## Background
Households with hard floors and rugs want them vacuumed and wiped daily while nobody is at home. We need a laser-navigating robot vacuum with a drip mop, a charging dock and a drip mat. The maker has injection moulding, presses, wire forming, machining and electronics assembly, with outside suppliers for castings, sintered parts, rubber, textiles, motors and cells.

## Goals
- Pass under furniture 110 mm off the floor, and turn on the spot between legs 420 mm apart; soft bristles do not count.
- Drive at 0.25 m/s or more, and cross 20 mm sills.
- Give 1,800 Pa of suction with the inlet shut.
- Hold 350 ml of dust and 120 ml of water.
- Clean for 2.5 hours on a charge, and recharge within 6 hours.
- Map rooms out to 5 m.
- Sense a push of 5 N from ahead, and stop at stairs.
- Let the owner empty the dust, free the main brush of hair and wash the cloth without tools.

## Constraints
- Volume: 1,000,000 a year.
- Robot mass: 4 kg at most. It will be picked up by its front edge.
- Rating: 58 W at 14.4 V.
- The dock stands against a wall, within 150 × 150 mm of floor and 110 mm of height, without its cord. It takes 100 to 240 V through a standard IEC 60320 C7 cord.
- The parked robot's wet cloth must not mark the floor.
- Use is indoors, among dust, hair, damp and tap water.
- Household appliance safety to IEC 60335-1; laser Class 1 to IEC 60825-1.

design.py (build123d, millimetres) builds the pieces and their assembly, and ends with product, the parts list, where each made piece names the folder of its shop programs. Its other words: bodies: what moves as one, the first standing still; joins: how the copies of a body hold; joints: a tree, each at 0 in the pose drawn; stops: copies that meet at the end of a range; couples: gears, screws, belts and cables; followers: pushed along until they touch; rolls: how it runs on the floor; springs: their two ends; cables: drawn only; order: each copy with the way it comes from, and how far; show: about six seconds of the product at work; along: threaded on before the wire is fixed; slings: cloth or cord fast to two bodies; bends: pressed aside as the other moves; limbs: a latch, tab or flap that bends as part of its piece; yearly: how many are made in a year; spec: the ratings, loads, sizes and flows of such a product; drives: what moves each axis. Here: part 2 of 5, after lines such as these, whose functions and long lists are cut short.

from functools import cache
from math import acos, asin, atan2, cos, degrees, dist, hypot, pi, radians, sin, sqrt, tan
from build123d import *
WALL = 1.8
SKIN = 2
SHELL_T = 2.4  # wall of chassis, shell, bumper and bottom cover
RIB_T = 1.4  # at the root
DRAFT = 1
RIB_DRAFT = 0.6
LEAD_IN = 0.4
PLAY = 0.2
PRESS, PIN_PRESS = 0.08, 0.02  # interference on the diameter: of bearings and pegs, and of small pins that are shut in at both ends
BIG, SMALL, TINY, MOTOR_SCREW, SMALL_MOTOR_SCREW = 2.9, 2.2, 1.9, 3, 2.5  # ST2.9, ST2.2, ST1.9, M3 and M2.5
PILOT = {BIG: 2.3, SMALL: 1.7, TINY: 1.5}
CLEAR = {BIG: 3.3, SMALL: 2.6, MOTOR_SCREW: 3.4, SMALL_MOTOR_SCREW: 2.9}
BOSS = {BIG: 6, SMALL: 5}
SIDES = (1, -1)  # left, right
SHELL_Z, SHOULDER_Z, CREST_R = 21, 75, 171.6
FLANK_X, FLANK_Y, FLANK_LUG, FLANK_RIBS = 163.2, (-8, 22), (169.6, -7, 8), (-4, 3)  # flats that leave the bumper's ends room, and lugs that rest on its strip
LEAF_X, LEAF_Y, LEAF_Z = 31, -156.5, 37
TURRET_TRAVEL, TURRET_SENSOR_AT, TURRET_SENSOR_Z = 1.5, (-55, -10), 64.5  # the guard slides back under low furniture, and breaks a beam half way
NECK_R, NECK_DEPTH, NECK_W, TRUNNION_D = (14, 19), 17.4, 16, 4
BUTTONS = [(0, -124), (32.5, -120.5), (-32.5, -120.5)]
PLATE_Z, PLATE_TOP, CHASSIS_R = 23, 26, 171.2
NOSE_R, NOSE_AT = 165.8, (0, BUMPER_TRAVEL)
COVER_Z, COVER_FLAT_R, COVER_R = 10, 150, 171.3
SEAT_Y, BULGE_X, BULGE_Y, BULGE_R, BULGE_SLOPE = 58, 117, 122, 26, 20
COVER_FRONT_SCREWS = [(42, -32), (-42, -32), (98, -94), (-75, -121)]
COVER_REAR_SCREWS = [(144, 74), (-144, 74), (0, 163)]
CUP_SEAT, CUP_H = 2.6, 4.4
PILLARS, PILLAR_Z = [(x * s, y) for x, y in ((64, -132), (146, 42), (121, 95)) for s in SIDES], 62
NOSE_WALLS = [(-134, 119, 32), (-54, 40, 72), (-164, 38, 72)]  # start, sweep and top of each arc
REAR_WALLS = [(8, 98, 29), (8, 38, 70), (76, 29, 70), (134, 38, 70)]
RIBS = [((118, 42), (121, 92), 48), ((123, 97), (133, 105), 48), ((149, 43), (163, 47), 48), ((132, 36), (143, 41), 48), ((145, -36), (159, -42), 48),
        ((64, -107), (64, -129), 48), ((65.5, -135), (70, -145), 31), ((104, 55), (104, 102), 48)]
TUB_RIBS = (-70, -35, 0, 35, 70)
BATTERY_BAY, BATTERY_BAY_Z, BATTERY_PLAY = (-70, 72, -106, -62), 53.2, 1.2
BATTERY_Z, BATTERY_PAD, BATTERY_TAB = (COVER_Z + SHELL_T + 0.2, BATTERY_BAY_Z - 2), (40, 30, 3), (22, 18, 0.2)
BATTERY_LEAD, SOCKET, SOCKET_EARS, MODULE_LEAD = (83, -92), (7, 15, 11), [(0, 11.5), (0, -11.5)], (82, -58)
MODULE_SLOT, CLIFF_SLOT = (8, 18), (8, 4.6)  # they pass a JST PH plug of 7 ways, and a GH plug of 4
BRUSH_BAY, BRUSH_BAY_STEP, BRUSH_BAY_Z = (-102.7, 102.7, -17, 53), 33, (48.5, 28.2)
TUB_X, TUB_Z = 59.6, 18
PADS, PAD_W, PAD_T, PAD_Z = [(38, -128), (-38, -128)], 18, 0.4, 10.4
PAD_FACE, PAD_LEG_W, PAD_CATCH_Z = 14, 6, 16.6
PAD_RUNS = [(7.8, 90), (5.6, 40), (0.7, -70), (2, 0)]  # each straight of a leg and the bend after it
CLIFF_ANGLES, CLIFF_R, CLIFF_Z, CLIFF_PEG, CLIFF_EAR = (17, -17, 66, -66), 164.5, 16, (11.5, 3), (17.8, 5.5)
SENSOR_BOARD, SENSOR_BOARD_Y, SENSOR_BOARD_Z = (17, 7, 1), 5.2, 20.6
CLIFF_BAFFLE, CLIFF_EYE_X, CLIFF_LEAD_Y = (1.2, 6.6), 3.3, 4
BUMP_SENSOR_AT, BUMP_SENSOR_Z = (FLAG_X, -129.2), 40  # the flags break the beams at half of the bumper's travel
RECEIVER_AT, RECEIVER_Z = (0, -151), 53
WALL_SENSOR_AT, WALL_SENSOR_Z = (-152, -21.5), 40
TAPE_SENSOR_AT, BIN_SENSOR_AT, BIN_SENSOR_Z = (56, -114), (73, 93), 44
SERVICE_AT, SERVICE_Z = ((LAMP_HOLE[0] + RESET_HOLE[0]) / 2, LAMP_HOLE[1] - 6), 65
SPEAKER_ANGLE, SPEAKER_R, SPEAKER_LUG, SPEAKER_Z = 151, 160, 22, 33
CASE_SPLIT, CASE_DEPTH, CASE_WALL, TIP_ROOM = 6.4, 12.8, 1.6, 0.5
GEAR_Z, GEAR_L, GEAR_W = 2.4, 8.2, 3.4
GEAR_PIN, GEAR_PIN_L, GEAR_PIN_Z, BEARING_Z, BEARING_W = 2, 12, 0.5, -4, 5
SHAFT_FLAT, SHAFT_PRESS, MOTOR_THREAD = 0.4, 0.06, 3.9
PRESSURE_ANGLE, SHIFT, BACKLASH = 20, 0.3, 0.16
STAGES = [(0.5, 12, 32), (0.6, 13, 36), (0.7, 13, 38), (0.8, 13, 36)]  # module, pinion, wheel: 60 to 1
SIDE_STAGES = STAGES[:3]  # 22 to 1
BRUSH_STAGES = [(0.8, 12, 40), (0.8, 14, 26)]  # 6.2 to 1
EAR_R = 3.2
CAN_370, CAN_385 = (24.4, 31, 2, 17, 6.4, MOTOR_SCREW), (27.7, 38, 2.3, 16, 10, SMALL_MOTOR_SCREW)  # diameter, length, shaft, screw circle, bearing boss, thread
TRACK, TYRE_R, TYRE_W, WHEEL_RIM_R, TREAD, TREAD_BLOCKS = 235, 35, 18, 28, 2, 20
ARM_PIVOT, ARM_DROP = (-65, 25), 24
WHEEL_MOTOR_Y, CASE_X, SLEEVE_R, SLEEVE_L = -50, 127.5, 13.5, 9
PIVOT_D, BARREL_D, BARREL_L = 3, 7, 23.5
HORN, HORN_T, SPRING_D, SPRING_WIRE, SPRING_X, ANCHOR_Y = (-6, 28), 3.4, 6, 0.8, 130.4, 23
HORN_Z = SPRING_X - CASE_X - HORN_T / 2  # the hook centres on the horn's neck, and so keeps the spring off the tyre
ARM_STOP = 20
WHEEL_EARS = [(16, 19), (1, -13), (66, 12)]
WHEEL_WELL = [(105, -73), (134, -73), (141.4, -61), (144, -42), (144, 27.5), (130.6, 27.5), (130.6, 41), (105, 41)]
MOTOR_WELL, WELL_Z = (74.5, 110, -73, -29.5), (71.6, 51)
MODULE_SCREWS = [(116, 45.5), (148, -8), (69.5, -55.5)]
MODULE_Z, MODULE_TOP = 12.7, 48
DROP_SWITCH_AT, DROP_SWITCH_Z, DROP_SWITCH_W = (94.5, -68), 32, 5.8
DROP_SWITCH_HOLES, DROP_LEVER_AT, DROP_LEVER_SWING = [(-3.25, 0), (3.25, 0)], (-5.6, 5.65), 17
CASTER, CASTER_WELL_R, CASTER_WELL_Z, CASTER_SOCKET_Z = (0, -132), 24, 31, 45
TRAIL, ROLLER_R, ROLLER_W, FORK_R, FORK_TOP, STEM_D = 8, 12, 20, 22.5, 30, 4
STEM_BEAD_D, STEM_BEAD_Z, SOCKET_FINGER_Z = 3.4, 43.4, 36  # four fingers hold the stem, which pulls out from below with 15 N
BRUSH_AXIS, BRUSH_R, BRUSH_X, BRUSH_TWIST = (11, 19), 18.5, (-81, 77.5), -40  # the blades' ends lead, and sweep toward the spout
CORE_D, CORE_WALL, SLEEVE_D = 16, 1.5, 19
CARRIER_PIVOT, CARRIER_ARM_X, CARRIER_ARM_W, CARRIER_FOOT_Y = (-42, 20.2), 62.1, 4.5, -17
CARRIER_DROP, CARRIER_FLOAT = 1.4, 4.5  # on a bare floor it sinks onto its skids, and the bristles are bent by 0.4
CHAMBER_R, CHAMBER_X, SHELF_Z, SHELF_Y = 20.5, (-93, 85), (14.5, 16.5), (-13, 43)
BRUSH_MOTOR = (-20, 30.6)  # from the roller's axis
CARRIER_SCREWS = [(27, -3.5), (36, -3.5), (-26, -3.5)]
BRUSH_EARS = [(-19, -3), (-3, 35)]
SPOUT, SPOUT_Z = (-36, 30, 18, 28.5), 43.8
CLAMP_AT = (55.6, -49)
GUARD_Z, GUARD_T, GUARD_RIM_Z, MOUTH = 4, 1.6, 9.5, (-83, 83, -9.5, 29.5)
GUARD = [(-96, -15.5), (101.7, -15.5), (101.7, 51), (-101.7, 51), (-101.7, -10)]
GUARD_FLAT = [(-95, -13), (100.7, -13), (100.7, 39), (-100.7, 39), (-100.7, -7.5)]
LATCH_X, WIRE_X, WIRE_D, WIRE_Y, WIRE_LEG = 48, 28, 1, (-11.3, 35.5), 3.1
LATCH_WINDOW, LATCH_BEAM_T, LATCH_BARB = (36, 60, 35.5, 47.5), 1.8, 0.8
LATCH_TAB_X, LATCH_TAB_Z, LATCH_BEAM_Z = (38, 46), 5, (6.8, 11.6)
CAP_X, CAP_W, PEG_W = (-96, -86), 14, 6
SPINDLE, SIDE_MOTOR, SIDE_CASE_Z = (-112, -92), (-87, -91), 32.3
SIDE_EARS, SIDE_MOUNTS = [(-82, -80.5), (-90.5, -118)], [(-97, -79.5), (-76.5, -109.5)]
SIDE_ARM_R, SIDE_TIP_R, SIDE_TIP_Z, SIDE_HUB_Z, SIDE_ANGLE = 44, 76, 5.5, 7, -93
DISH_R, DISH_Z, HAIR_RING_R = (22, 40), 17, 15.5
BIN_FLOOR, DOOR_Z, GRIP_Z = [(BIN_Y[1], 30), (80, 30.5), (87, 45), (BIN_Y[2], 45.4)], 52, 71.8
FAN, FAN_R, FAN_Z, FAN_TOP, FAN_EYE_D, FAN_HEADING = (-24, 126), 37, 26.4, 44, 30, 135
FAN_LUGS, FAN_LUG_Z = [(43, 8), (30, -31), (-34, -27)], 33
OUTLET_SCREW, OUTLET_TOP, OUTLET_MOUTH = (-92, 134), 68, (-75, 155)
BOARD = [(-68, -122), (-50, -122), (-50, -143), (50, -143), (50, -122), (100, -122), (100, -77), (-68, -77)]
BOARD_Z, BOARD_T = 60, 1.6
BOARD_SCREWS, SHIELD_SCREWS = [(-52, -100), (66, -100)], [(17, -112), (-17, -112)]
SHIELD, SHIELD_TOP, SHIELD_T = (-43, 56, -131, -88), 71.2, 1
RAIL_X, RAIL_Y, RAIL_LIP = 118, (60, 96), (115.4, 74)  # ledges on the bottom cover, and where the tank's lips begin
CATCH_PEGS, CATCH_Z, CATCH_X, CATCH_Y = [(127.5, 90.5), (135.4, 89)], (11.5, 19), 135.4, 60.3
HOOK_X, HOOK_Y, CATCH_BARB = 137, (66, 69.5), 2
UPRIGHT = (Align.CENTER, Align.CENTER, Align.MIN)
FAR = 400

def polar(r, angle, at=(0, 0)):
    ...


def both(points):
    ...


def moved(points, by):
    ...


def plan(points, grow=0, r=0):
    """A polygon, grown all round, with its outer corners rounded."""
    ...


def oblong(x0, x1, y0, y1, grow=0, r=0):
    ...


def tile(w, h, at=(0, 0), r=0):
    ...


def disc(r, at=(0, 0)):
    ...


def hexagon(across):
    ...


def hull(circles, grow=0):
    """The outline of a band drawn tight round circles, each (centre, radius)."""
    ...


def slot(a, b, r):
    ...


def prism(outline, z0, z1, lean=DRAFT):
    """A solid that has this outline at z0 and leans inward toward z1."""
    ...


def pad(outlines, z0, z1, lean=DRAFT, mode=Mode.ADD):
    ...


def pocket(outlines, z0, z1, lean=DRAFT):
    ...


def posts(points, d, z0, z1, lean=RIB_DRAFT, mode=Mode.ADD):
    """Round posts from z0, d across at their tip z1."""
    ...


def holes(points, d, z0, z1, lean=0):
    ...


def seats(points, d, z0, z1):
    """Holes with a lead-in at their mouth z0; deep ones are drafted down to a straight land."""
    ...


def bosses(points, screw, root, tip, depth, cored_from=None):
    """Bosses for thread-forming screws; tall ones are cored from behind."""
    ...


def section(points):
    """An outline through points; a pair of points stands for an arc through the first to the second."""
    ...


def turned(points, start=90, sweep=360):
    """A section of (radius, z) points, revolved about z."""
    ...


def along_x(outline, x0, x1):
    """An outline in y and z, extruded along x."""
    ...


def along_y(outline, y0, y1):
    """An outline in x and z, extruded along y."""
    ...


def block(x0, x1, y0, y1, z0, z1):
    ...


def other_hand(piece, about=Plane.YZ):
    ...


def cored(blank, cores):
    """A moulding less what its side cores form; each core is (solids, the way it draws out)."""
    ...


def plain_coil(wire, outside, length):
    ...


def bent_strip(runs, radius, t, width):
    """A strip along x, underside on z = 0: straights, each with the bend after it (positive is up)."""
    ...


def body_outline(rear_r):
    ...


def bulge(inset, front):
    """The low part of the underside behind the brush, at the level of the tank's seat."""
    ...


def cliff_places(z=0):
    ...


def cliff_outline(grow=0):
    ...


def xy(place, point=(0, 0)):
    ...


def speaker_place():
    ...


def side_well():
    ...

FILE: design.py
@cache
def chassis_blank():
    x0, x1, y0, y1 = BRUSH_BAY
    low = COVER_Z + SHELL_T + 2
    mirrored = lambda box: [box, (-box[1], -box[0], *box[2:])]
    wells = [[(x * s, y) for x, y in WHEEL_WELL] for s in SIDES]
    front_tub = (-TUB_X, TUB_X, BATTERY_BAY[3] + 1, y0 - 0.5)
    with BuildPart() as chassis:
        pad(body_outline(CHASSIS_R), PLATE_Z, PLATE_TOP, 0)
        for centre, r, arcs in ((NOSE_AT, NOSE_R - 0.3, NOSE_WALLS), ((0, 0), CHASSIS_R - 0.6, REAR_WALLS)):
            for start, sweep, top in arcs:
                lean = (top - PLATE_TOP) / 100
                add(Pos(centre) * turned([(r - SHELL_T, PLATE_TOP), (r, PLATE_TOP), (r - lean, top), (r - SHELL_T + lean, top)], start, sweep))
        pad([oblong(*b) for b in mirrored((FLANK_X - 0.3 - SHELL_T - 0.4, FLANK_X - 0.3, *FLANK_Y))], PLATE_TOP, NOSE_WALLS[1][2], RIB_DRAFT)  # behind the gaps at the bumper's ends
        pad([oblong(*b) for b in mirrored((FLANK_X - 1, *FLANK_LUG))], PLATE_Z, PLATE_TOP, 0)
        # wells that rise from the plate
        pad([plan(w, SHELL_T - PLAY) for w in wells], PLATE_TOP, WELL_Z[0] + SHELL_T, RIB_DRAFT)
        pad([oblong(*b, SHELL_T) for b in mirrored(MOTOR_WELL)], PLATE_TOP, WELL_Z[1] + SHELL_T, RIB_DRAFT)
        pad(oblong(*BATTERY_BAY, SHELL_T + 0.2, 2), PLATE_TOP, BATTERY_BAY_Z + WALL, RIB_DRAFT)
        pad(oblong(x0, 45, y0, BRUSH_BAY_STEP - 0.6, SHELL_T), PLATE_TOP, BRUSH_BAY_Z[0] + WALL, RIB_DRAFT)
        pad(oblong(x0, x1, BRUSH_BAY_STEP, y1, WALL), PLATE_TOP, BRUSH_BAY_Z[1] + WALL, RIB_DRAFT)
        pad(hull(side_well(), WALL + 0.5), PLATE_TOP, SIDE_CASE_Z + WALL, RIB_DRAFT)
        posts([CASTER], 2 * (CASTER_WELL_R + WALL), PLATE_TOP, CASTER_WELL_Z + WALL)
        posts(PILLARS, 9.6, PLATE_TOP, PILLAR_Z)
        posts(COVER_REAR_SCREWS, 13.8, PLATE_TOP, SHELL_Z + CUP_H + WALL)
        # tubs and skirts that hang from it
        add(prism(bulge(WALL, 0), PLATE_Z, low, BULGE_SLOPE) & prism(oblong(-FAR, FAR, y1 + 0.2, FAR), PLATE_Z, low - 1))
        pad(oblong(*front_tub), PLATE_Z, TUB_Z)
        pad(oblong(*BATTERY_BAY, WALL, 2), PLATE_Z, 14, RIB_DRAFT)
        posts([CASTER], 2 * (CASTER_WELL_R + WALL), PLATE_Z, 17.5)
        pad([tile(PAD_W + 6, PAD_W + 6, p, 3) for p in PADS], PLATE_Z, PAD_Z + PAD_T)
        # the rooms in them, and ribs
        add(prism(bulge(2 * WALL - 0.3, 0), PLATE_TOP, low + SHELL_T, BULGE_SLOPE) & prism(oblong(-FAR, FAR, y1 + WALL + 0.5, FAR), PLATE_TOP, low), mode=Mode.SUBTRACT)
        for a, b, top in RIBS:
            pad([slot(*ends, RIB_T / 2 + PLAY) for ends in zip(both([a]), both([b]))], low + SHELL_T if max(a[0], b[0]) < BULGE_X - 10 and a[1] > 0 else PLATE_TOP, top, RIB_DRAFT)
        pad([slot((x, y1 + 1), (x, 84), RIB_T / 2) for x in TUB_RIBS], low + SHELL_T, BIN_FLOOR[0][1] - PLAY, RIB_DRAFT)
        pocket(oblong(-TUB_X + WALL, TUB_X - WALL, BATTERY_BAY[3] + SHELL_T + 0.5, y0 - SHELL_T - 0.3), PLATE_TOP, TUB_Z + WALL)
        pocket([tile(PAD_W + 2.4, PAD_W + 2.4, p, 1.2) for p in PADS], PLATE_TOP, PAD_Z + PAD_T + WALL)
        pocket([plan(w) for w in wells], PLATE_Z, WELL_Z[0], RIB_DRAFT)
        pocket([oblong(*b) for b in mirrored(MOTOR_WELL)], PLATE_Z, WELL_Z[1], RIB_DRAFT)
        pocket(oblong(*BATTERY_BAY, r=2), 13, BATTERY_BAY_Z, RIB_DRAFT)
        pocket(oblong(x0, x1, y0, BRUSH_BAY_STEP), PLATE_Z, BRUSH_BAY_Z[0], RIB_DRAFT)
        pocket(oblong(*BRUSH_BAY), PLATE_Z, BRUSH_BAY_Z[1], RIB_DRAFT)
        pocket(oblong(41, x1 - 0.2, -27, BRUSH_BAY_STEP - 9), TUB_Z - 1, BRUSH_BAY_Z[0] + 4, RIB_DRAFT)  # way for the brush motor
        pocket(oblong(*SPOUT, 3.1, 1.2), BRUSH_BAY_Z[0], BRUSH_BAY_Z[0] + WALL, 0)
        pocket(hull(side_well(), 0.5), PLATE_Z, SIDE_CASE_Z, RIB_DRAFT)
        holes([SIDE_MOTOR], CAN_370[0] + 0.8, SIDE_CASE_Z, SIDE_CASE_Z + WALL)
        holes([CASTER], 2 * CASTER_WELL_R, 17, CASTER_WELL_Z, RIB_DRAFT)
        holes(PILLARS, 6.2, PLATE_Z, PILLAR_Z - SKIN, RIB_DRAFT)
        holes(PILLARS, CLEAR[BIG], PILLAR_Z - SKIN, PILLAR_Z)
        holes(COVER_REAR_SCREWS, 10.4, PLATE_Z, SHELL_Z + CUP_H, DRAFT)
        # caster socket, carrier seats, wheel stops
        posts([CASTER], 7.6, CASTER_WELL_Z + WALL, SOCKET_FINGER_Z)
        posts([CASTER], 6.4, SOCKET_FINGER_Z, CASTER_SOCKET_Z)
        posts([CASTER], 7.6, CASTER_WELL_Z, FORK_TOP)
        bore, bead = (STEM_D + PLAY) / 2, STEM_BEAD_D / 2
        add(Pos(CASTER) * turned([(0, FORK_TOP), (bore + LEAD_IN, FORK_TOP), (bore + 0.06, FORK_TOP + LEAD_IN), (bore - 0.06, STEM_BEAD_Z - 1), (bead, STEM_BEAD_Z - 0.3), (bead, STEM_BEAD_Z + 0.3),
                                  (bore, STEM_BEAD_Z + 1), (bore, CASTER_SOCKET_Z), (0, CASTER_SOCKET_Z)], 45), mode=Mode.SUBTRACT)
        pocket([tile(10, 1.2, CASTER), tile(1.2, 10, CASTER)], CASTER_SOCKET_Z, SOCKET_FINGER_Z, RIB_DRAFT)
        y, z = CARRIER_PIVOT
        pad([tile(9, 8, (s * (TUB_X - 5), y)) for s in SIDES], TUB_Z + WALL, z + 4)
        groove = section([(y - 2.25, TUB_Z), (y + 2.25, TUB_Z), (y + 2.15, z), [(y, z + 2.15), (y - 2.15, z)]])
        add([along_x(groove, s * (TUB_X - 7.3), s * (TUB_X + 0.1)) for s in SIDES], mode=Mode.SUBTRACT)
        pad([oblong(*b) for b in mirrored((137.2, 144.4, -4, -2))], WELL_Z[0], TYRE_R + ARM_STOP, RIB_DRAFT)
        # ribs that shut in the pivot pins, hold down the tips of the tank's catches, and take the pads' barbs
        pad([plan([(s * x, ARM_PIVOT[0] + y) for x, y in ((132.7, -1.2), (139.4, -1.2), (140.8, 1.2), (132.7, 1.2))]) for s in SIDES], WELL_Z[0], PLATE_Z, RIB_DRAFT)
        pad([tile(5, 2, p) for p in both([(CATCH_X, CATCH_Y + 1.2)])], PLATE_Z, CATCH_Z[1] + PLAY)
        pad([tile(PAD_LEG_W + 1, RIB_T, (x, y + s * (PAD_W / 2 - 1.6))) for x, y in PADS for s in SIDES], PAD_Z + PAD_T + WALL, PAD_CATCH_Z, RIB_DRAFT)
        # posts for the bumper's leaves
        pad([oblong(*b) for b in mirrored((LEAF_X - 5.5, LEAF_X + 6, LEAF_Y - 0.1, LEAF_Y + 2))], PLATE_TOP, LEAF_Z + 4.5, RIB_DRAFT)
        pad([oblong(*b) for b in mirrored((LEAF_X - 2.3, LEAF_X + 2.3, LEAF_Y + 1, LEAF_Y + 8.5))], PLATE_TOP, LEAF_Z + 2.5, RIB_DRAFT)
        # screws that come from below
        for points, screw, face, root in ((COVER_REAR_SCREWS, BIG, SHELL_Z + CUP_H, SHELL_Z + CUP_H + WALL), (both(MODULE_SCREWS), BIG, PLATE_Z, PLATE_TOP),
                                          (SIDE_MOUNTS, SMALL, SIDE_CASE_Z, SIDE_CASE_Z + WALL), (both([CLAMP_AT]), SMALL, TUB_Z, TUB_Z + WALL),
                                          ([xy(p, CLIFF_EAR) for p in cliff_places()], SMALL, PLATE_Z, PLATE_TOP)):
            top = face + 3 * screw
            posts(points, BOSS[screw] - PLAY, root, top)
            seats(points, PILOT[screw], face, top)
        posts(COVER_FRONT_SCREWS[:2], BOSS[BIG], TUB_Z + WALL, PLATE_TOP)
        bosses(COVER_FRONT_SCREWS[:2], BIG, TUB_Z, COVER_Z + CUP_H, 9)
        bosses(COVER_FRONT_SCREWS[2:], BIG, PLATE_Z, COVER_Z + CUP_H, 9)
        # screws that come from above
        on_plate = moved(SOCKET_EARS, BATTERY_LEAD) + [TAPE_SENSOR_AT]
        posts(on_plate, BOSS[SMALL], PLATE_Z, PLATE_TOP - 6)
        seats(on_plate, PILOT[SMALL], PLATE_TOP, PLATE_TOP - 6)
        bosses(BOARD_SCREWS, SMALL, BATTERY_BAY_Z + WALL, BOARD_Z, 5.6)
        pad([oblong(x - 2.3, x + 2.3, y, BATTERY_BAY[2] - 1.5) for x, y in SHIELD_SCREWS], PLATE_TOP, BOARD_Z - 8.5, RIB_DRAFT)
        bosses(SHIELD_SCREWS, SMALL, PLATE_TOP, BOARD_Z, 8)
        bosses([RECEIVER_AT], SMALL, CASTER_WELL_Z + WALL, RECEIVER_Z, 7, CASTER_WELL_Z)
        bosses(both([BUMP_SENSOR_AT]), SMALL, PLATE_TOP, BUMP_SENSOR_Z, 7, PLATE_Z)
        bosses([WALL_SENSOR_AT], SMALL, PLATE_TOP, WALL_SENSOR_Z, 7, PLATE_Z)
        bosses([BIN_SENSOR_AT], SMALL, low + SHELL_T, BIN_SENSOR_Z, 7, low)
        for point, top in ((TURRET_SENSOR_AT, TURRET_SENSOR_Z), (SERVICE_AT, SERVICE_Z)):
            bosses([point], SMALL, BRUSH_BAY_Z[0] + WALL, top, 7, BRUSH_BAY_Z[0])
        bosses([xy(speaker_place(), (s * SPEAKER_LUG, 0)) for s in SIDES], SMALL, PLATE_TOP, SPEAKER_Z, 7)
        bosses([OUTLET_SCREW], SMALL, PLATE_TOP, OUTLET_TOP - WALL, 7, PLATE_Z)
        lugs = moved(FAN_LUGS, FAN)
        bosses(lugs[:1], SMALL, PLATE_TOP, FAN_LUG_Z - 1.5, 7.5)
        bosses(lugs[1:], SMALL, low + SHELL_T, FAN_LUG_Z - 1.5, 7.5, low)
        # slots for the pads, holes for the cliff sensors' pegs, and cable ways
        pocket([tile(PAD_LEG_W + 1, 1.8, (x, y + s * PAD_W / 2)) for x, y in PADS for s in SIDES], PAD_Z + PAD_T, PAD_Z + PAD_T + WALL, 0)
        seats([xy(p, (s * CLIFF_PEG[0], CLIFF_PEG[1])) for p in cliff_places() for s in SIDES], 2, PLATE_Z, PLATE_TOP)
        pocket([p * tile(*CLIFF_SLOT, (0, CLIFF_LEAD_Y), 1) for p in cliff_places()], PLATE_Z, PLATE_TOP, 0)
        pocket([tile(*MODULE_SLOT, p, 2) for p in both([MODULE_LEAD])], WELL_Z[1], WELL_Z[1] + SHELL_T, 0)
        pocket(tile(*SOCKET[:2], BATTERY_LEAD, 1), PLATE_Z, PLATE_TOP, 0)
        pocket(tile(5, 12, (BATTERY_BAY[1] + 1, BATTERY_LEAD[1])), 13, PLATE_Z)
    return chassis.part


def chassis_cores():
    return [([along_y(disc(PILOT[SMALL] / 2, (s * LEAF_X, LEAF_Z)), LEAF_Y + 7, LEAF_Y - 12) for s in SIDES], (0, -1, 0))]


def make_chassis():
    return cored(chassis_blank(), chassis_cores())


def underside(inset):
    """The body below the tank's seat: a flat with a sloping rim, stepped behind the wheels and dished round the side brush."""
    floor, inset = COVER_Z + inset, min(inset, WALL)
    with BuildPart() as body:
        add(turned([(0, floor), (COVER_FLAT_R - inset / 4, floor), (COVER_R - 2.2 * inset, SHELL_Z), (COVER_R - 2.2 * inset, SHELL_Z + WALL), (0, SHELL_Z + WALL)]))
        with BuildPart(mode=Mode.SUBTRACT):
            pad(oblong(-FAR, FAR, SEAT_Y - inset, FAR), SHELL_Z + inset, COVER_Z - 1, -DRAFT)
            pocket(bulge(inset * 0.7, 0), SHELL_Z + inset, COVER_Z - 2, BULGE_SLOPE)
        add(Pos(SPINDLE) * turned([(0, DISH_Z + inset), (DISH_R[0] + inset / 5, DISH_Z + inset), (DISH_R[1] + inset / 5, COVER_Z + inset), (DISH_R[1] + inset / 5, 0), (0, 0)]), mode=Mode.SUBTRACT)
    return body.part


def make_bottom_cover():
    opening = [(107.7, -49), (141.3, -49), (141.3, 22), (127.6, 22), (127.6, 38), (107.7, 38)]
    with BuildPart() as cover:
        add(underside(0))
        add(underside(SHELL_T), mode=Mode.SUBTRACT)
        pad(body_outline(COVER_R + 1), 0, PLATE_TOP, 0, Mode.INTERSECT)
        for points, z in ((COVER_FRONT_SCREWS, COVER_Z), (COVER_REAR_SCREWS, SHELL_Z)):
            posts(points, 9.8, z + WALL - 0.1, z + CUP_H, DRAFT)
            holes(points, 6.4, z, z + CUP_SEAT, DRAFT)
            holes(points, CLEAR[BIG], z, z + CUP_H)
        # rails that carry and guide the tank, each under a window
        (y0, y1), floor = RAIL_Y, COVER_Z + SHELL_T
        pocket([oblong(*sorted((s * (RAIL_X - 6.6), s * (RAIL_X + 0.4))), y0 - 0.4, y1 + 0.4) for s in SIDES], SHELL_Z + WALL, floor, RIB_DRAFT)
        pad([plan([(s * x, y) for x, y in ((RAIL_X - 8, y0), (RAIL_X, y0), (RAIL_X, y1 - 3), (RAIL_X - 1.5, y1), (RAIL_X - 8, y1))]) for s in SIDES], COVER_Z, floor, 0)
        # hooks for the tank's catches, each with a ledge under a window
        for s in SIDES:
            room = [(HOOK_X - 6.5, SEAT_Y + 0.8), (HOOK_X + CATCH_BARB + 0.4, SEAT_Y + 0.8), (HOOK_X + CATCH_BARB + 0.4, HOOK_Y[0]), (HOOK_X - 0.1, HOOK_Y[0]), (HOOK_X - 0.1, HOOK_Y[1] + 1), (HOOK_X - 6.5, HOOK_Y[1] + 1)]
            pad(oblong(*sorted((s * (HOOK_X - 5), s * (HOOK_X + 4.2))), SEAT_Y - 1, HOOK_Y[1]), SHELL_Z, COVER_Z - 0.3)
            pocket(plan([(s * x, y) for x, y in room]), SHELL_Z + WALL, CATCH_Z[0] - PLAY)
        pocket([plan([(x * s, y) for x, y in opening], r=2.5) for s in SIDES], 0, PLATE_Z, 0)
        pocket(plan(GUARD, 1, 1), 0, PLATE_Z, 0)
        pocket([tile(PAD_W + 6.8, PAD_W + 6.8, p, 3.4) for p in PADS], 0, PLATE_Z, 0)
        pocket([p * cliff_outline(0.4) + p * oblong(-15.4, 15.4, -5, 1.6) for p in cliff_places()], PLATE_Z, 0, -RIB_DRAFT)
        for place in cliff_places()[:2]:  # a bevel leads the dock's contacts out of the two front openings
            add(place * along_x(plan([(11.4, COVER_Z + 2.1), (11.4, COVER_Z - 1), (16.4, COVER_Z - 1)]), -11, 11), mode=Mode.SUBTRACT)
        holes([CASTER], 2 * CASTER_WELL_R, 0, PLATE_Z, RIB_DRAFT)
        holes([SPINDLE], 2 * HAIR_RING_R + 1, 0, PLATE_Z)
        pocket(oblong(-50, 50, 72, 103, r=4), COVER_Z, COVER_Z + 0.3, 0)  # seat of the rating label
        pocket([tile(20, 7, (s * (GUARD[2][0] - 9.5), GUARD[2][1] + 2)) for s in SIDES], COVER_Z, COVER_Z + 0.5, 0)  # sunk at the guard's rear corners
    return cover.part


def make_charging_pad():
    """A plate with two legs that hook over the floor of its pedestal."""
    with BuildPart() as plate:
        pad(tile(PAD_FACE, PAD_W, r=1), 0, PAD_T, 0)
        leg = bent_strip(PAD_RUNS, PAD_T, PAD_T, PAD_LEG_W)
        with PolarLocations(0, 2):
            add(leg)
    return plate.part


def make_cliff_window():
    with BuildPart() as cup:
        pad(cliff_outline(), PLATE_Z, CLIFF_Z)
        pad(slot(CLIFF_EAR, (9, CLIFF_EAR[1]), 3), PLATE_Z, PLATE_Z - WALL)
        holes([CLIFF_EAR], CLEAR[SMALL], PLATE_Z - WALL, PLATE_Z)
        pocket(tile(*[v + 0.1 for v in SENSOR_BOARD[:2]], (0, SENSOR_BOARD_Y)), PLATE_Z, SENSOR_BOARD_Z, 0)
        pocket(tile(15.4, 6, (0, SENSOR_BOARD_Y)), SENSOR_BOARD_Z, CLIFF_Z + 1.2)
        pocket(tile(*[v + 0.1 for v in CLIFF_BAFFLE], (0, SENSOR_BOARD_Y)), SENSOR_BOARD_Z, CLIFF_Z, 0)  # the baffle parts the pane
        pocket([oblong(*sorted((s * 9.7, s * 11.9)), 4.8, 8) for s in SIDES], PLATE_Z, CLIFF_Z + 1.2)
        posts([(s * CLIFF_PEG[0], CLIFF_PEG[1]) for s in SIDES], 1.85, PLATE_Z, PLATE_TOP, 0)
    return cup.part


def make_cliff_baffle():
    """An opaque blade between emitter and phototransistor, from the board to the pane's outer face."""
    return sheet_piece(tile(CLIFF_BAFFLE[1], SENSOR_BOARD_Z - CLIFF_Z), CLIFF_BAFFLE[0])


def make_battery_pad():
    """Foam, squeezed by a third between the pack and the bay's roof."""
    return sheet_piece(tile(*BATTERY_PAD[:2], r=2), BATTERY_PAD[2])


def bare_board(outline, t, screws=()):
    with BuildPart() as board:
        pad(outline, 0, t, 0)
        if screws:
            holes(screws, 2.7, 0, t)
    return board.part


def make_cliff_board():
    return bare_board(tile(*SENSOR_BOARD[:2]), SENSOR_BOARD[2])


def make_main_board():
    return bare_board(plan(BOARD), BOARD_T, BOARD_SCREWS + SHIELD_SCREWS)


def make_board_shield():
    top = BOARD_Z + BOARD_T
    with BuildPart() as shield:
        pad(oblong(*SHIELD, r=5), SHIELD_TOP - 3.5, SHIELD_TOP, 5)
        pocket(oblong(*SHIELD, -SHIELD_T, 5), SHIELD_TOP - 3.5, SHIELD_TOP - SHIELD_T, 5)
        posts(SHIELD_SCREWS, 6.8, SHIELD_TOP - SHIELD_T, top, DRAFT)
        holes(SHIELD_SCREWS, 4.8, SHIELD_TOP, top + WALL, DRAFT)
        holes(SHIELD_SCREWS, CLEAR[SMALL], top, SHIELD_TOP)
        seats(BUTTONS, 3.6, SHIELD_TOP, SHIELD_TOP - SHIELD_T)
    return shield.part


# ---------------------------------------------------------------- gears and their cases

def tip_r(module, count, shift):
    return module * (count / 2 + 1 + shift)

@cache
def teeth(module, count, shift):
    """An involute spur gear's outline, with a tooth on +x."""
    angle = radians(PRESSURE_ANGLE)
    base, tip, root = module * count / 2 * cos(angle), tip_r(module, count, shift), module * (count / 2 - 1.25 + shift)
    involute = lambda a: tan(a) - a
    half = lambda r: degrees((pi / 2 + 2 * shift * tan(angle) - BACKLASH / 2) / count + involute(angle) - involute(acos(min(base / r, 1))))
    low = max(base, root)
    mid, foot = low + 0.4 * (tip - low), root - module / 2
    flank = lambda r, way: polar(r, way * half(max(r, low)))
    tooth = section([flank(foot, -1), flank(low, -1), [flank(mid, -1), flank(tip, -1)], flank(tip, 1), [flank(mid, 1), flank(low, 1)], flank(foot, 1)])
    with BuildSketch(mode=Mode.PRIVATE) as outline:
        Circle(root)
        with PolarLocations(0, count):
            add(tooth)
    return outline.sketch


def pinion_teeth(stage):
    return teeth(stage[0], stage[1], SHIFT)


def wheel_teeth(stage):
    return teeth(stage[0], stage[2], -SHIFT)


def centres(stage):
    return stage[0] * (stage[1] + stage[2]) / 2


def heading(a, b):
    return degrees(atan2(b[1] - a[1], b[0] - a[0]))


def apex(a, to_a, b, to_b, side):
    """The point at these distances from a and b, on the left (1) or right (-1) of the line between them."""
    d = dist(a, b)
    return polar(to_a, heading(a, b) + side * degrees(acos((to_a ** 2 + d ** 2 - to_b ** 2) / (2 * to_a * d))), a)


class Train:
    """A gear train: its axes from the motor on, the turn of each gear that puts it in mesh, and the rooms in its case."""

    def __init__(self, stages, axes, can, screw_angle, output_turn=0, head_room=3.1):
        self.stages, self.axes, self.can = stages, axes, can
        self.screw_angle = screw_angle
        self.screws = [polar(s * can[3] / 2, screw_angle, axes[0]) for s in SIDES]
        self.rooms = [(axes[0], 7), *[(p, head_room) for p in self.screws], *[(p, tip_r(m, z, -SHIFT) + TIP_ROOM) for p, (m, _, z) in zip(axes[1:], stages)]]
        self.turns = [output_turn]
        for (_, pinion, wheel), a, b in reversed(list(zip(stages, axes, axes[1:]))):
            way = heading(a, b)
            self.turns.insert(0, way + (way + 180 + 180 / wheel - self.turns[0]) * wheel / pinion)

    def place(self, k, z=0):
        return Pos(*self.axes[k], z) * Rot(0, 0, self.turns[k])


def wheel_train(side):
    """x runs from the motor to the axle."""
    axle = (-WHEEL_MOTOR_Y, 0)
    first, third = polar(centres(STAGES[0]), side * 50), polar(centres(STAGES[3]), side * 160, axle)
    return Train(STAGES, [(0, 0), first, apex(first, centres(STAGES[1]), third, centres(STAGES[2]), -side), third, axle], CAN_370, side * 140)


def flipped(points):
    return [(x, -y) for x, y in points]


def side_train():
    """Seen from below."""
    motor, spindle = flipped([SIDE_MOTOR, SPINDLE])
    first = polar(centres(STAGES[0]), 95, motor)
    return Train(SIDE_STAGES, [motor, first, apex(first, centres(STAGES[1]), spindle, centres(STAGES[2]), -1), spindle], CAN_370, 20, -SIDE_ANGLE, 3.6)


def brush_train():
    """About the roller's axis."""
    middle = apex(BRUSH_MOTOR, centres(BRUSH_STAGES[0]), (0, 0), centres(BRUSH_STAGES[1]), 1)
    return Train(BRUSH_STAGES, [BRUSH_MOTOR, middle, (0, 0)], CAN_385, heading(BRUSH_MOTOR, middle) + 90)


def flatted(d):
    """A shaft's section with its flat toward +x."""
    return disc(d / 2) & oblong(-d, d / 2 - SHAFT_FLAT, -d, d)


def motor_pinion(stage, can):
    with BuildPart() as pinion:
        pad(pinion_teeth(stage), 0, GEAR_W + 0.6, 0)
        pocket(flatted(can[2] - SHAFT_PRESS), 0, GEAR_W + 0.6, 0)
    return pinion.part


def compound_gear(driven, driving):
    with BuildPart() as gear:
        pad(wheel_teeth(driven), 0, GEAR_W, 0)
        pad(pinion_teeth(driving), GEAR_W, GEAR_L, 0)
        holes([(0, 0)], GEAR_PIN + 0.1, 0, GEAR_L)
    return gear.part


def make_motor_pinion():
    return motor_pinion(STAGES[0], CAN_370)


def make_brush_pinion():
    return motor_pinion(BRUSH_STAGES[0], CAN_385)


def make_first_gear():
    return compound_gear(*STAGES[0:2])


def make_second_gear():
    return compound_gear(*STAGES[1:3])


def make_third_gear():
    return compound_gear(*STAGES[2:4])


def make_brush_gear():
    return compound_gear(*BRUSH_STAGES)


def make_axle_gear():
    top = GEAR_Z + GEAR_L
    with BuildPart() as gear:
        pad(wheel_teeth(STAGES[3]), top - 4, top, 0)
        posts([(0, 0)], 6, top, CASE_DEPTH, 0)
        posts([(0, 0)], 9.6, top - 4, BEARING_Z + BEARING_W)
        posts([(0, 0)], 8 + PRESS, BEARING_Z + BEARING_W, -5, 0)
        pad(hexagon(6.6), -5, -14.5, RIB_DRAFT)
        seats([(0, 0)], PILOT[BIG], -14.5, -4)
        holes([(0, 0)], 3.2, CASE_DEPTH, -4, RIB_DRAFT)
    return gear.part


def make_spindle_gear():
    with BuildPart() as gear:
        pad(wheel_teeth(STAGES[2]), GEAR_Z, GEAR_Z + GEAR_W, 0)
        posts([(0, 0)], 4, GEAR_Z, 0.2, 0)
        posts([(0, 0)], 8, GEAR_Z + GEAR_W, GEAR_Z + GEAR_L + PLAY)
        posts([(0, 0)], 5.9, GEAR_Z + GEAR_L, 17, 0)
        pad(hexagon(5), 17, 21.5, RIB_DRAFT)
        seats([(0, 0)], PILOT[SMALL], 21.5, 14)
        holes([(0, 0)], 2, 0, 14)
    return gear.part


def make_socket_gear():
    with BuildPart() as gear:
        pad(wheel_teeth(BRUSH_STAGES[1]), GEAR_Z, GEAR_Z + 4, 0)
        posts([(0, 0)], 14, GEAR_Z, BEARING_Z + BEARING_W, 0)
        posts([(0, 0)], 12 + PRESS, BEARING_Z + BEARING_W, -5, 0)
        pocket(tile(PEG_W + 0.3, PEG_W + 0.3), -5, GEAR_Z + 4, RIB_DRAFT)
        add(turned([(0, -5), (4.8, -5), (2.8, -3), (0, -3)]), mode=Mode.SUBTRACT)  # centres the roller's peg
    return gear.part


def case_half(train, ears, face):
    """One half of a gear case, from the split to its outer face, with a blind seat for each gear pin."""
    way = 1 if face > CASE_SPLIT else -1
    nearest = lambda p: min(train.rooms, key=lambda room: dist(room[0], p) - room[1])[0]
    pins = train.axes[1:-1]
    pad([disc(r + CASE_WALL, p) for p, r in train.rooms], *sorted((face, CASE_SPLIT)))
    pad([slot(p, nearest(p), EAR_R) for p in ears], *((face, CASE_SPLIT) if way < 0 else (CASE_SPLIT, CASE_SPLIT + WALL)))
    pocket([disc(r, p) for p, r in train.rooms], CASE_SPLIT, face - way * WALL)
    posts(pins, 4.4, face - way * WALL, face - way * (GEAR_Z - PLAY), 0)
    if way < 0:
        holes(pins, GEAR_PIN - PIN_PRESS, GEAR_PIN_Z, CASE_SPLIT)
    else:
        posts(pins, 5.4, face, face + 0.4, 0)
        seats(pins, GEAR_PIN + 0.06, face - GEAR_Z + PLAY, GEAR_PIN_Z + GEAR_PIN_L + 0.1)
        holes(ears, CLEAR[SMALL], CASE_SPLIT, CASE_SPLIT + WALL)


def pinion_stop(train):
    posts(train.axes[:1], 3, CASE_DEPTH - WALL, GEAR_Z + GEAR_W + 0.8)


def motor_seat(train):
    *_, boss, thread = train.can
    holes(train.axes[:1], boss + PLAY, 0, WALL)
    holes(train.screws, CLEAR[thread], 0, WALL)


def bearing_boss(at, outside, bore):
    """The bearing goes in from inside, onto a shoulder; the gear behind it shuts it in."""
    posts([at], outside + 3.1, 0, -5, DRAFT)
    seats([at], outside - PRESS, WALL, BEARING_Z)
    holes([at], bore, -5, BEARING_Z)


# ---------------------------------------------------------------- wheel modules

def arm_point(y, z):
    return y - WHEEL_MOTOR_Y, z - TYRE_R


def make_left_arm():
    train, pivot = wheel_train(1), arm_point(*ARM_PIVOT)
    with BuildPart() as arm:
        pad([disc(SLEEVE_R), slot(pivot, (0, 0), BARREL_D / 2 + 0.3)], 0, WALL, 0)
        pad(plan(moved([(-6, -23), (-3.4, -1.5), (-1.2, -0.8), (-1.2, 0.8), (-3.4, 1.6), (-3.4, 3.6), (1.6, 3.6), (1.6, -3.4), (11, -13), (6, -23)], HORN)), 0, HORN_Z + HORN_T, RIB_DRAFT)
        pocket(tile(20, 16, HORN), 0, HORN_Z)
        case_half(train, WHEEL_EARS, 0)
        seats(WHEEL_EARS, PILOT[SMALL], CASE_SPLIT, 0.8)
        pad(disc(SLEEVE_R), 0, -SLEEVE_L)
        pad(disc(BARREL_D / 2, pivot), 0, -BARREL_L, RIB_DRAFT)
        pad(slot(pivot, polar(SLEEVE_R, heading((0, 0), pivot)), 1), 0, 1 - SLEEVE_L, RIB_DRAFT)
        holes([(0, 0)], CAN_370[0] + PLAY, -SLEEVE_L, 0, RIB_DRAFT)
        for end in (WALL, -BARREL_L):
            holes([pivot], PIVOT_D + 0.15, end, (WALL - BARREL_L) / 2, RIB_DRAFT)
        bearing_boss(train.axes[-1], 16, 13)
        motor_seat(train)
    return arm.part


def make_right_arm():
    return other_hand(make_left_arm(), Plane.XZ)


def make_left_arm_cover():
    train = wheel_train(1)
    with BuildPart() as cover:
        pad(oblong(45.5, 48.5, 10, ARM_STOP + 0.03), CASE_SPLIT, CASE_DEPTH, RIB_DRAFT)  # upper stop
        case_half(train, WHEEL_EARS, CASE_DEPTH)
        pinion_stop(train)
        posts(train.axes[-1:], 9, CASE_DEPTH - WALL, GEAR_Z + GEAR_L + PLAY, 0)
        seats(train.axes[-1:], 6 + PLAY, GEAR_Z + GEAR_L + PLAY, CASE_DEPTH)
    return cover.part


def make_right_arm_cover():
    return other_hand(make_left_arm_cover(), Plane.XZ)


@cache
def wheel_housing_blank():
    outer = plan([(75, -72.5), (132.4, -72.5), (132.4, -58), (143.4, -44), (143.4, 26), (130.1, 26), (130.1, 40.5), (105.5, 40.5), (105.5, -30), (75, -30)])
    inner = plan([(76.7, -70.8), (129.7, -70.8), (129.7, -61), (150, -61), (150, -42), (141.7, -42), (141.7, ANCHOR_Y), (128.4, ANCHOR_Y), (128.4, 38.8), (107.2, 38.8), (107.2, -31.7), (76.7, -31.7)])
    arm = hypot(*arm_point(*ARM_PIVOT))
    floor = ARM_PIVOT[1] + arm * sin(radians(heading(ARM_PIVOT, (WHEEL_MOTOR_Y, TYRE_R)) - ARM_DROP)) - SLEEVE_R  # the motor's sleeve lands on it
    under = lambda z: along_x(plan([(-80, 0), (60, 0), (60, z), (-52, z), (-80, z + 28 * tan(radians(20)))]), 0, 160)
    screw, peg = moved(DROP_SWITCH_HOLES, DROP_SWITCH_AT)
    with BuildPart() as housing:
        pad(outer, PLATE_Z, MODULE_TOP, RIB_DRAFT)
        pad(outer, PLATE_Z, MODULE_Z, RIB_DRAFT)
        pad([slot(p, (120, -5) if p[0] > 100 else (90, p[1]), 3.6) for p in MODULE_SCREWS], PLATE_Z, PLATE_Z - SKIN, RIB_DRAFT)
        tray = under(floor) & prism(plan([(70, -80), (CASE_X - 0.7, -80), (CASE_X - 0.7, -39), (107.6, -39), (107.6, -31), (70, -31)]), 0, 30, RIB_DRAFT)
        add(prism(inner, MODULE_TOP, 0, RIB_DRAFT) - tray, mode=Mode.SUBTRACT)
        pocket(oblong(129, 134, -70, -55), MODULE_TOP, ARM_PIVOT[1] + 4.5)
        pad(oblong(CASE_X - BARREL_L - 3.7, CASE_X - BARREL_L - 0.1, -71.5, -61), floor + 2, ARM_PIVOT[1] + 4.5, RIB_DRAFT)
        pad([slot(p, (p[0], -70), r) for p, r in ((screw, 2.3), (peg, 1.7))], floor + 3, DROP_SWITCH_Z, RIB_DRAFT)
        posts([peg], 1.8, DROP_SWITCH_Z, DROP_SWITCH_Z + 4)
        seats([screw], PILOT[TINY], DROP_SWITCH_Z, DROP_SWITCH_Z - 4.5)
        pad(oblong(128.6, 139, ANCHOR_Y + 0.05, 25.8), MODULE_TOP, TYRE_R + HORN[1] - SPRING_D / 2 - 0.5, RIB_DRAFT)
        pad(tile(3, 2.3, (SPRING_X, ANCHOR_Y + 1.4)), TYRE_R + HORN[1] - SPRING_D / 2 - 0.5, TYRE_R + HORN[1] + 5, RIB_DRAFT)
        add(under(MODULE_Z), mode=Mode.SUBTRACT)
        holes(MODULE_SCREWS, CLEAR[BIG], PLATE_Z - SKIN, PLATE_Z)
    return housing.part


def wheel_housing_cores(side=1):
    return [([along_x(disc((PIVOT_D - PIN_PRESS) / 2, ARM_PIVOT), side * (CASE_X - BARREL_L - 4.5), side * 140)], (side, 0, 0))]


def make_left_housing():
    return cored(wheel_housing_blank(), wheel_housing_cores())


def make_right_housing():
    return other_hand(make_left_housing())


WHEEL_SEAT = [(WHEEL_RIM_R + 1, 0), (WHEEL_RIM_R + 1, 1.2), (WHEEL_RIM_R, 1.2), (WHEEL_RIM_R - 0.3, TYRE_W)]


def make_wheel():
    """z runs outward from the inner face; the rim overlaps the bearing's boss."""
    r, w = WHEEL_RIM_R, TYRE_W
    with BuildPart() as wheel:
        add(turned([(0, 2.6), (3.3, 2.6), (3.4, 0), *WHEEL_SEAT, (r - 1.7, w), (r - 2, WALL), (5.6, WALL), (5.4, 13.4), (0, 13.4)]))
        with PolarLocations(0, 6):
            pad(oblong(5, r - 1.5, -0.65, 0.65), WALL, 12, RIB_DRAFT)
        pocket(hexagon(6.75), 13.4, 4.5, RIB_DRAFT)
        holes([(0, 0)], CLEAR[BIG], 0, 5)
    return wheel.part


def make_tyre():
    """Two staggered rows of blocks, moulded onto the rim."""
    r, pitch = TYRE_R - TREAD, 360 / TREAD_BLOCKS
    lug = section([polar(r - 1, -0.33 * pitch), polar(TYRE_R, -0.27 * pitch), [(TYRE_R, 0), polar(TYRE_R, 0.27 * pitch)], polar(r - 1, 0.33 * pitch)])
    with BuildPart() as tyre:
        for z, start in ((0, 0), (TYRE_W, pitch / 2)):
            pad(disc(r), TYRE_W / 2, z, RIB_DRAFT)
            with PolarLocations(0, TREAD_BLOCKS, start):
                pad(lug, TYRE_W / 2, z, RIB_DRAFT)
        add(turned([(0, 0), *WHEEL_SEAT, (0, TYRE_W)]), mode=Mode.SUBTRACT)
    return tyre.part


SPRING_COILS, SPRING_FREE = 50, 51
SPRING_L = ANCHOR_Y - (WHEEL_MOTOR_Y + HORN[0] + 2)  # from the housing's post to the arm's


def make_wheel_spring():
    return plain_coil(SPRING_WIRE, SPRING_D, SPRING_L)


# ---------------------------------------------------------------- caster

FORK_BRIDGE_Z, FORK_RIM_Z = FORK_TOP - 4, FORK_TOP - 2


def bowl(t):
    return turned([(0, 7 + t), (10, 7 + t), [(18.5 - t * 0.75, 12 + t * 0.65), (FORK_R - 0.2 - t, 21)], (FORK_R - t, FORK_RIM_Z), (0, FORK_RIM_Z)])


def fork_window():
    w = ROLLER_W / 2 + 0.5
    return prism(plan([(-w, -3), (-4, -4.8), (4, -4.8), (w, -3), (w, 18), (4, 20.6), (-4, 20.6), (-w, 18)]), 6, FORK_RIM_Z, RIB_DRAFT)


@cache
def caster_fork_blank():
    w = ROLLER_W / 2 + 0.5
    with BuildPart() as fork:
        add(bowl(0))
        add(bowl(1.6), mode=Mode.SUBTRACT)
        add([prism(oblong(s * w - 3 * (s < 0) - 0.5 * (s > 0), s * w + 3 * (s > 0) + 0.5 * (s < 0), -2.9, 13), 7, FORK_RIM_Z, RIB_DRAFT) & bowl(0.8) for s in SIDES])
        add(fork_window(), mode=Mode.SUBTRACT)
        pad(oblong(-w - 1, w + 1, -2.3, 5.5), FORK_BRIDGE_Z, FORK_TOP - 0.6, 0)
        posts([(0, 0)], 7.6, FORK_BRIDGE_Z, FORK_TOP, 0)
        holes([(0, 0)], STEM_D - PRESS, FORK_BRIDGE_Z, FORK_TOP)
    return fork.part


def caster_fork_cores():
    return [([along_x(disc(1.25 - PRESS / 2, (TRAIL, ROLLER_R)), 0, s * 26)], (s, 0, 0)) for s in SIDES]


def make_caster_fork():
    return cored(caster_fork_blank(), caster_fork_cores())


def make_caster_roller():
    r, w = ROLLER_R, ROLLER_W / 2
    with BuildPart() as roller:
        add(turned([(1.35, -w), (r - 2.6, -w), [(r - 0.75, -w / 2), (r, 0)], [(r - 0.75, w / 2), (r - 2.6, w)], (1.35, w)]))
        add([turned([(3.2, s * w), (r - 4.6, s * w), (r - 4.9, s * 1.5), (3.5, s * 1.5)]) for s in SIDES], mode=Mode.SUBTRACT)
    return roller.part


STEM_GROOVE, STEM_TOP, STEM_HEAD = (3.25, 1.9), CASTER_SOCKET_Z + 1.5, (6.4, 1.4)
STEM_GROOVE_Z = STEM_BEAD_Z - STEM_GROOVE[1] / 2
STEM_PROFILE = [(0, FORK_BRIDGE_Z - STEM_HEAD[1]), (STEM_HEAD[0] / 2, FORK_BRIDGE_Z - STEM_HEAD[1]), (STEM_HEAD[0] / 2, FORK_BRIDGE_Z), (STEM_D / 2, FORK_BRIDGE_Z),
                (STEM_D / 2, STEM_TOP - 2 * LEAD_IN), (STEM_D / 2 - LEAD_IN, STEM_TOP), (0, STEM_TOP)]


def make_caster_stem():
    with BuildPart() as stem:
        add(turned(STEM_PROFILE))
        add(Pos(0, 0, STEM_GROOVE_Z) * ring(STEM_GROOVE[0], STEM_D + 1, STEM_GROOVE[1]), mode=Mode.SUBTRACT)  # for the socket's fingers
    return stem.part


# ---------------------------------------------------------------- main brush

def make_brush_case():
    train = brush_train()
    with BuildPart() as case:
        pad([disc(CAN_385[0] / 2, BRUSH_MOTOR), hull([((0, 0), 9), (CARRIER_SCREWS[1], EAR_R), (CARRIER_SCREWS[2], BOSS[SMALL] / 2)]), disc(12.4)], 0, WALL, 0)
        case_half(train, BRUSH_EARS, 0)
        seats(BRUSH_EARS, PILOT[SMALL], CASE_SPLIT, 0.8)
        bearing_boss((0, 0), 21, 18)
        holes(CARRIER_SCREWS, CLEAR[SMALL], 0, WALL)
        motor_seat(train)
    return case.part


def make_brush_case_cover():
    with BuildPart() as cover:
        case_half(brush_train(), BRUSH_EARS, CASE_DEPTH)
    return cover.part


def chamber(r, x0, x1, lean):
    """The arch over the roller, with sides that splay toward the floor."""
    y, z = BRUSH_AXIS
    foot, (dy, dz) = GUARD_Z + GUARD_T, polar(r, 2)
    splay = dy + (z + dz - foot) * tan(radians(2))
    arch = section([(y - splay, foot), (y + splay, foot), (y + dy, z + dz), [(y, z + r), (y - dy, z + dz)]])
    return along_x(arch, x0 - 2, x1 + 2) & prism(oblong(x0, x1, -FAR, FAR), foot, z + r + 1, lean)


def arch_notch(half, top, x0, x1, round_top=True):
    y, z = BRUSH_AXIS
    crown = [(y + half, z), [(y, z + half), (y - half, z)]] if round_top else [(y + half, top), (y - half, top)]
    return along_x(section([(y - half - 0.3, 0), (y + half + 0.3, 0), *crown]), x0, x1)


def carrier_notches():
    """For the gear case's bearing boss, and for the roller's cap."""
    x0, x1 = CHAMBER_X
    return [arch_notch(12.6, 0, x1 - 3, x1 + 3), arch_notch(CAP_W / 2 + 0.1, BRUSH_AXIS[1] + CAP_W / 2, x0 - 3, x0 + 3, False)]


@cache
def brush_carrier_blank():
    (x0, x1), (py, pz) = CHAMBER_X, CARRIER_PIVOT
    foot = COVER_Z + SHELL_T + (CARRIER_FOOT_Y - py) * tan(radians(CARRIER_DROP))  # the feet land on the bottom cover
    with BuildPart() as carrier:
        add(chamber(CHAMBER_R + SKIN, x0, x1, RIB_DRAFT))
        pocket(oblong(-FAR, FAR, -FAR, FAR), 0, SHELF_Z[1], 0)
        pad(oblong(x0, x1, BRUSH_AXIS[0] - CHAMBER_R - SHELL_T, BRUSH_AXIS[0] + CHAMBER_R + SHELL_T), SHELF_Z[0], GUARD_Z + GUARD_T)
        pad([oblong(x0, x1, *SHELF_Y), oblong(x1 - 10, x1, SHELF_Y[0] - 2, SHELF_Y[1] + 4)], *SHELF_Z, 0)
        pad(oblong(*SPOUT, 1.6, 1), BRUSH_AXIS[1] + 10, SPOUT_Z, RIB_DRAFT)
        add([along_x(disc(BOSS[SMALL] / 2, p), x1 - 8, x1) for p in moved(CARRIER_SCREWS, BRUSH_AXIS)])
        arm = plan([(py, pz - 2), (py + 5, pz - 2.2), (SHELF_Y[0] - 4, SHELF_Z[0]), (SHELF_Y[0] + 2, SHELF_Z[0]), (SHELF_Y[0] + 2, SHELF_Z[1] + 2), (py + 5, pz + 1.6), (py, pz + 2)])
        for s in SIDES:
            add(along_x(arm, -FAR, FAR) & prism(tile(CARRIER_ARM_W, FAR, (s * CARRIER_ARM_X, 0)), SHELF_Z[0], SPOUT_Z, RIB_DRAFT))
            pad(tile(CARRIER_ARM_W - 0.4, 3, (s * CARRIER_ARM_X, CARRIER_FOOT_Y - 1.5)), SHELF_Z[0] + 0.8, foot, 0)
            add(along_x(disc(TRUNNION_D / 2, CARRIER_PIVOT), s * (TUB_X - 7), s * (CARRIER_ARM_X + 1.2)))
        add(chamber(CHAMBER_R, x0 + SKIN, x1 - SKIN, RIB_DRAFT), mode=Mode.SUBTRACT)
        pocket(oblong(*SPOUT, r=1), BRUSH_AXIS[1] + 4, SPOUT_Z, RIB_DRAFT)
        add(carrier_notches(), mode=Mode.SUBTRACT)
    return carrier.part


def brush_carrier_cores():
    x = CHAMBER_X[1]
    return [([along_x(disc(PILOT[SMALL] / 2, p), x - 6, x + 6) for p in moved(CARRIER_SCREWS, BRUSH_AXIS)], (1, 0, 0))]


def make_brush_carrier():
    return cored(brush_carrier_blank(), brush_carrier_cores())


def make_carrier_clamp():
    with BuildPart() as clamp:
        pad(oblong(-3.6, 3.6, -3.6, CARRIER_PIVOT[0] - CLAMP_AT[1] + 5, r=1), 0, WALL)
        holes([(0, 0)], CLEAR[SMALL], 0, WALL)
    return clamp.part


DUCT_TOP = BRUSH_BAY_Z[0] + WALL
DUCT_BORE, DUCT_SKIRT_T = 1.4, 0.6  # the bore stands this far outside the spout's


def make_brush_duct():
    """A collar in the bay's roof, and a thin skirt that suction holds on the spout and that folds as the carrier rises."""
    roof, hem = BRUSH_BAY_Z[0], SPOUT_Z - 2.4
    with BuildPart() as duct:
        pad(oblong(*SPOUT, DUCT_BORE + DUCT_SKIRT_T, 1), hem, roof, -RIB_DRAFT)
        pad(oblong(*SPOUT, 3.1, 1.2), roof, DUCT_TOP, 0)
        pocket(oblong(*SPOUT, DUCT_BORE, 1), hem, DUCT_TOP, -RIB_DRAFT)
    return duct.part


def make_brush_guard():
    floor, (y, z) = GUARD_Z + GUARD_T, BRUSH_AXIS
    with BuildPart() as guard:
        add(loft_between(plan(GUARD_FLAT), GUARD_Z, plan(GUARD), GUARD_RIM_Z - 1))
        pad(plan(GUARD), GUARD_RIM_Z - 1, GUARD_RIM_Z, 0)
        add(guard_hollow(), mode=Mode.SUBTRACT)
        pocket(oblong(*MOUTH, r=1), GUARD_Z, GUARD_RIM_Z, 0)
        # the front hooks have sloping backs, so that the guard swings down on them
        (front, rear), shelf = SHELF_Y, SHELF_Z[1]
        hook = plan(moved([(-0.2, 6 - shelf), (-1.6, 6 - shelf), (-1.3, 2.6), (-0.4, 2.6), (0.5, 1), (0.5, 0.4), (-0.2, -0.1)], (front, shelf)))
        add([(along_x(hook, -FAR, FAR) & prism(tile(7, FAR, (s * LATCH_X, 0)), GUARD_Z, SPOUT_Z, RIB_DRAFT)) - loft_under(GUARD_FLAT) for s in SIDES])
        pocket([tile(7, 1.4, (s * LATCH_X, front + 0.5)) for s in SIDES], shelf - 0.1, GUARD_Z, -RIB_DRAFT)
        # two latches in finger windows: 4 N on the tab at the end of each beam draws its barb off the carrier's shelf
        (x0, x1, y0, y1), face = LATCH_WINDOW, rear + PLAY
        latch = plan(moved([(0, LATCH_TAB_Z - shelf), (LATCH_BEAM_T + 0.2, LATCH_TAB_Z - shelf), (LATCH_BEAM_T - 0.1, 2.8), (0.4, 2.8), (-LATCH_BARB - PLAY, 0.7), (-LATCH_BARB - PLAY, 0.1), (-0.12, 0.1)], (face, shelf)))
        for s in SIDES:
            span = lambda a, b: sorted((s * a, s * b))
            pocket(oblong(*span(x0, x1), y0, y1, r=1), GUARD_Z, GUARD_RIM_Z + 1, RIB_DRAFT)
            pad(oblong(*span(LATCH_TAB_X[1] - 2, x1 + 5), face + 0.1, face + LATCH_BEAM_T + 0.1), *LATCH_BEAM_Z, RIB_DRAFT)
            add(along_x(latch, -FAR, FAR) & prism(oblong(*span(*LATCH_TAB_X), -FAR, FAR), GUARD_Z, SPOUT_Z, RIB_DRAFT))
        # saddle and end stop for the roller's cap, sockets for the wires, seats for the skids
        pad(tile(2.4, 10, (CAP_X[0] + 4, y)), floor, z - CAP_W / 2, RIB_DRAFT)
        pad(tile(2, 10, (CAP_X[0] - 1.2, y)), floor, z, RIB_DRAFT)
        wires = [(s * WIRE_X, wire_y) for s in SIDES for wire_y in WIRE_Y]
        holes(wires, WIRE_D + 0.05, GUARD_Z, GUARD_RIM_Z)
        pocket([tile(SKID[0] + PLAY, SKID[1] + PLAY, p, 1) for p in both([SKID_AT])], GUARD_Z, GUARD_Z + 0.5, 0)
    return guard.part


def loft_between(lower, z0, upper, z1):
    return Solid.make_loft([(Pos(0, 0, z) * o).wire() for o, z in ((lower, z0), (upper, z1))], ruled=True)


def guard_hollow():
    return loft_between(plan(GUARD_FLAT, -GUARD_T / 2), GUARD_Z + GUARD_T, plan(GUARD, -GUARD_T), GUARD_RIM_Z)


def loft_under(flat):
    return block(-110, 110, -30, 60, 0, GUARD_RIM_Z) - loft_between(plan(flat, -0.2), GUARD_Z + 0.2, plan(GUARD, -0.2), GUARD_RIM_Z)


WIRE_Z, WIRE_BEND_R = GUARD_Z - 1.5, 1.5


def make_guard_wire():
    y0, y1 = WIRE_Y
    with BuildPart() as wire:
        with BuildLine(Plane.YZ):
            FilletPolyline((y0, WIRE_Z + WIRE_LEG), (y0, WIRE_Z), (y1, WIRE_Z), (y1, WIRE_Z + WIRE_LEG), radius=WIRE_BEND_R)
        with BuildSketch(Plane.XY.offset(WIRE_Z + WIRE_LEG)):
            with Locations((0, y0)):
                Circle(WIRE_D / 2)
        sweep()
    return wire.part


def sheet_piece(outline, t):
    with BuildPart() as piece:
        pad(outline, 0, t, 0)
    return piece.part


LIP = (2 * MOUTH[1], 4, 1)


def make_guard_lip():
    return sheet_piece(tile(*LIP[:2], r=0.5), LIP[2])


SKID, SKID_AT = (5, 22, 3), (88, 26)  # they stand 0.5 under the wires


def make_guard_skid():
    return sheet_piece(tile(*SKID[:2], r=1), SKID[2])


BRUSH_L = BRUSH_X[1] - BRUSH_X[0]


def make_roller_core():
    with BuildPart() as core:
        Cylinder(CORE_D / 2, BRUSH_L, align=UPRIGHT)
        Cylinder(CORE_D / 2 - CORE_WALL, BRUSH_L, align=UPRIGHT, mode=Mode.SUBTRACT)
    return core.part


def chevron(outline, turn=0):
    """A strip that winds one way to the roller's middle, and back."""
    half = Solid.extrude_linear_with_rotation(Rot(0, 0, turn - BRUSH_TWIST / 2) * outline.face(), (0, 0, 0), (0, 0, BRUSH_L / 2), BRUSH_TWIST)
    return half.fuse(half.mirror(Plane.XY.offset(BRUSH_L / 2)))


def bristle_row(turn=0):
    return chevron(plan([(SLEEVE_D / 2 - 0.9, -1), (BRUSH_R - 0.1, -1.8), (BRUSH_R - 0.1, 1.8), (SLEEVE_D / 2 - 0.9, 1)]), turn)


def wire_reliefs():
    """Slits in bristles and blades, where they pass the guard's wires."""
    return [Pos(0, 0, s * WIRE_X - BRUSH_X[0] - 1.5) * ring(2 * (BRUSH_AXIS[1] - WIRE_Z - WIRE_D), 2 * BRUSH_R + 2, 3) for s in SIDES]


def bristles():
    reliefs = wire_reliefs()
    with BuildPart() as row:
        add(bristle_row())
        add(reliefs, mode=Mode.SUBTRACT)
    return row.part


def make_roller_sleeve():
    blade = plan([(CORE_D / 2 + 0.5, -1.1), (BRUSH_R - 0.6, -0.5), (BRUSH_R - 0.6, 0.5), (CORE_D / 2 + 0.5, 1.1)])
    reliefs = wire_reliefs()
    with BuildPart() as sleeve:
        Cylinder(SLEEVE_D / 2, BRUSH_L, align=UPRIGHT, rotation=(0, 0, 45))
        add([chevron(blade, a) for a in (0, 180)])
        add([bristle_row(a) for a in (90, 270)] + reliefs, mode=Mode.SUBTRACT)
        Cylinder(CORE_D / 2, BRUSH_L, align=UPRIGHT, mode=Mode.SUBTRACT)
    return sleeve.part
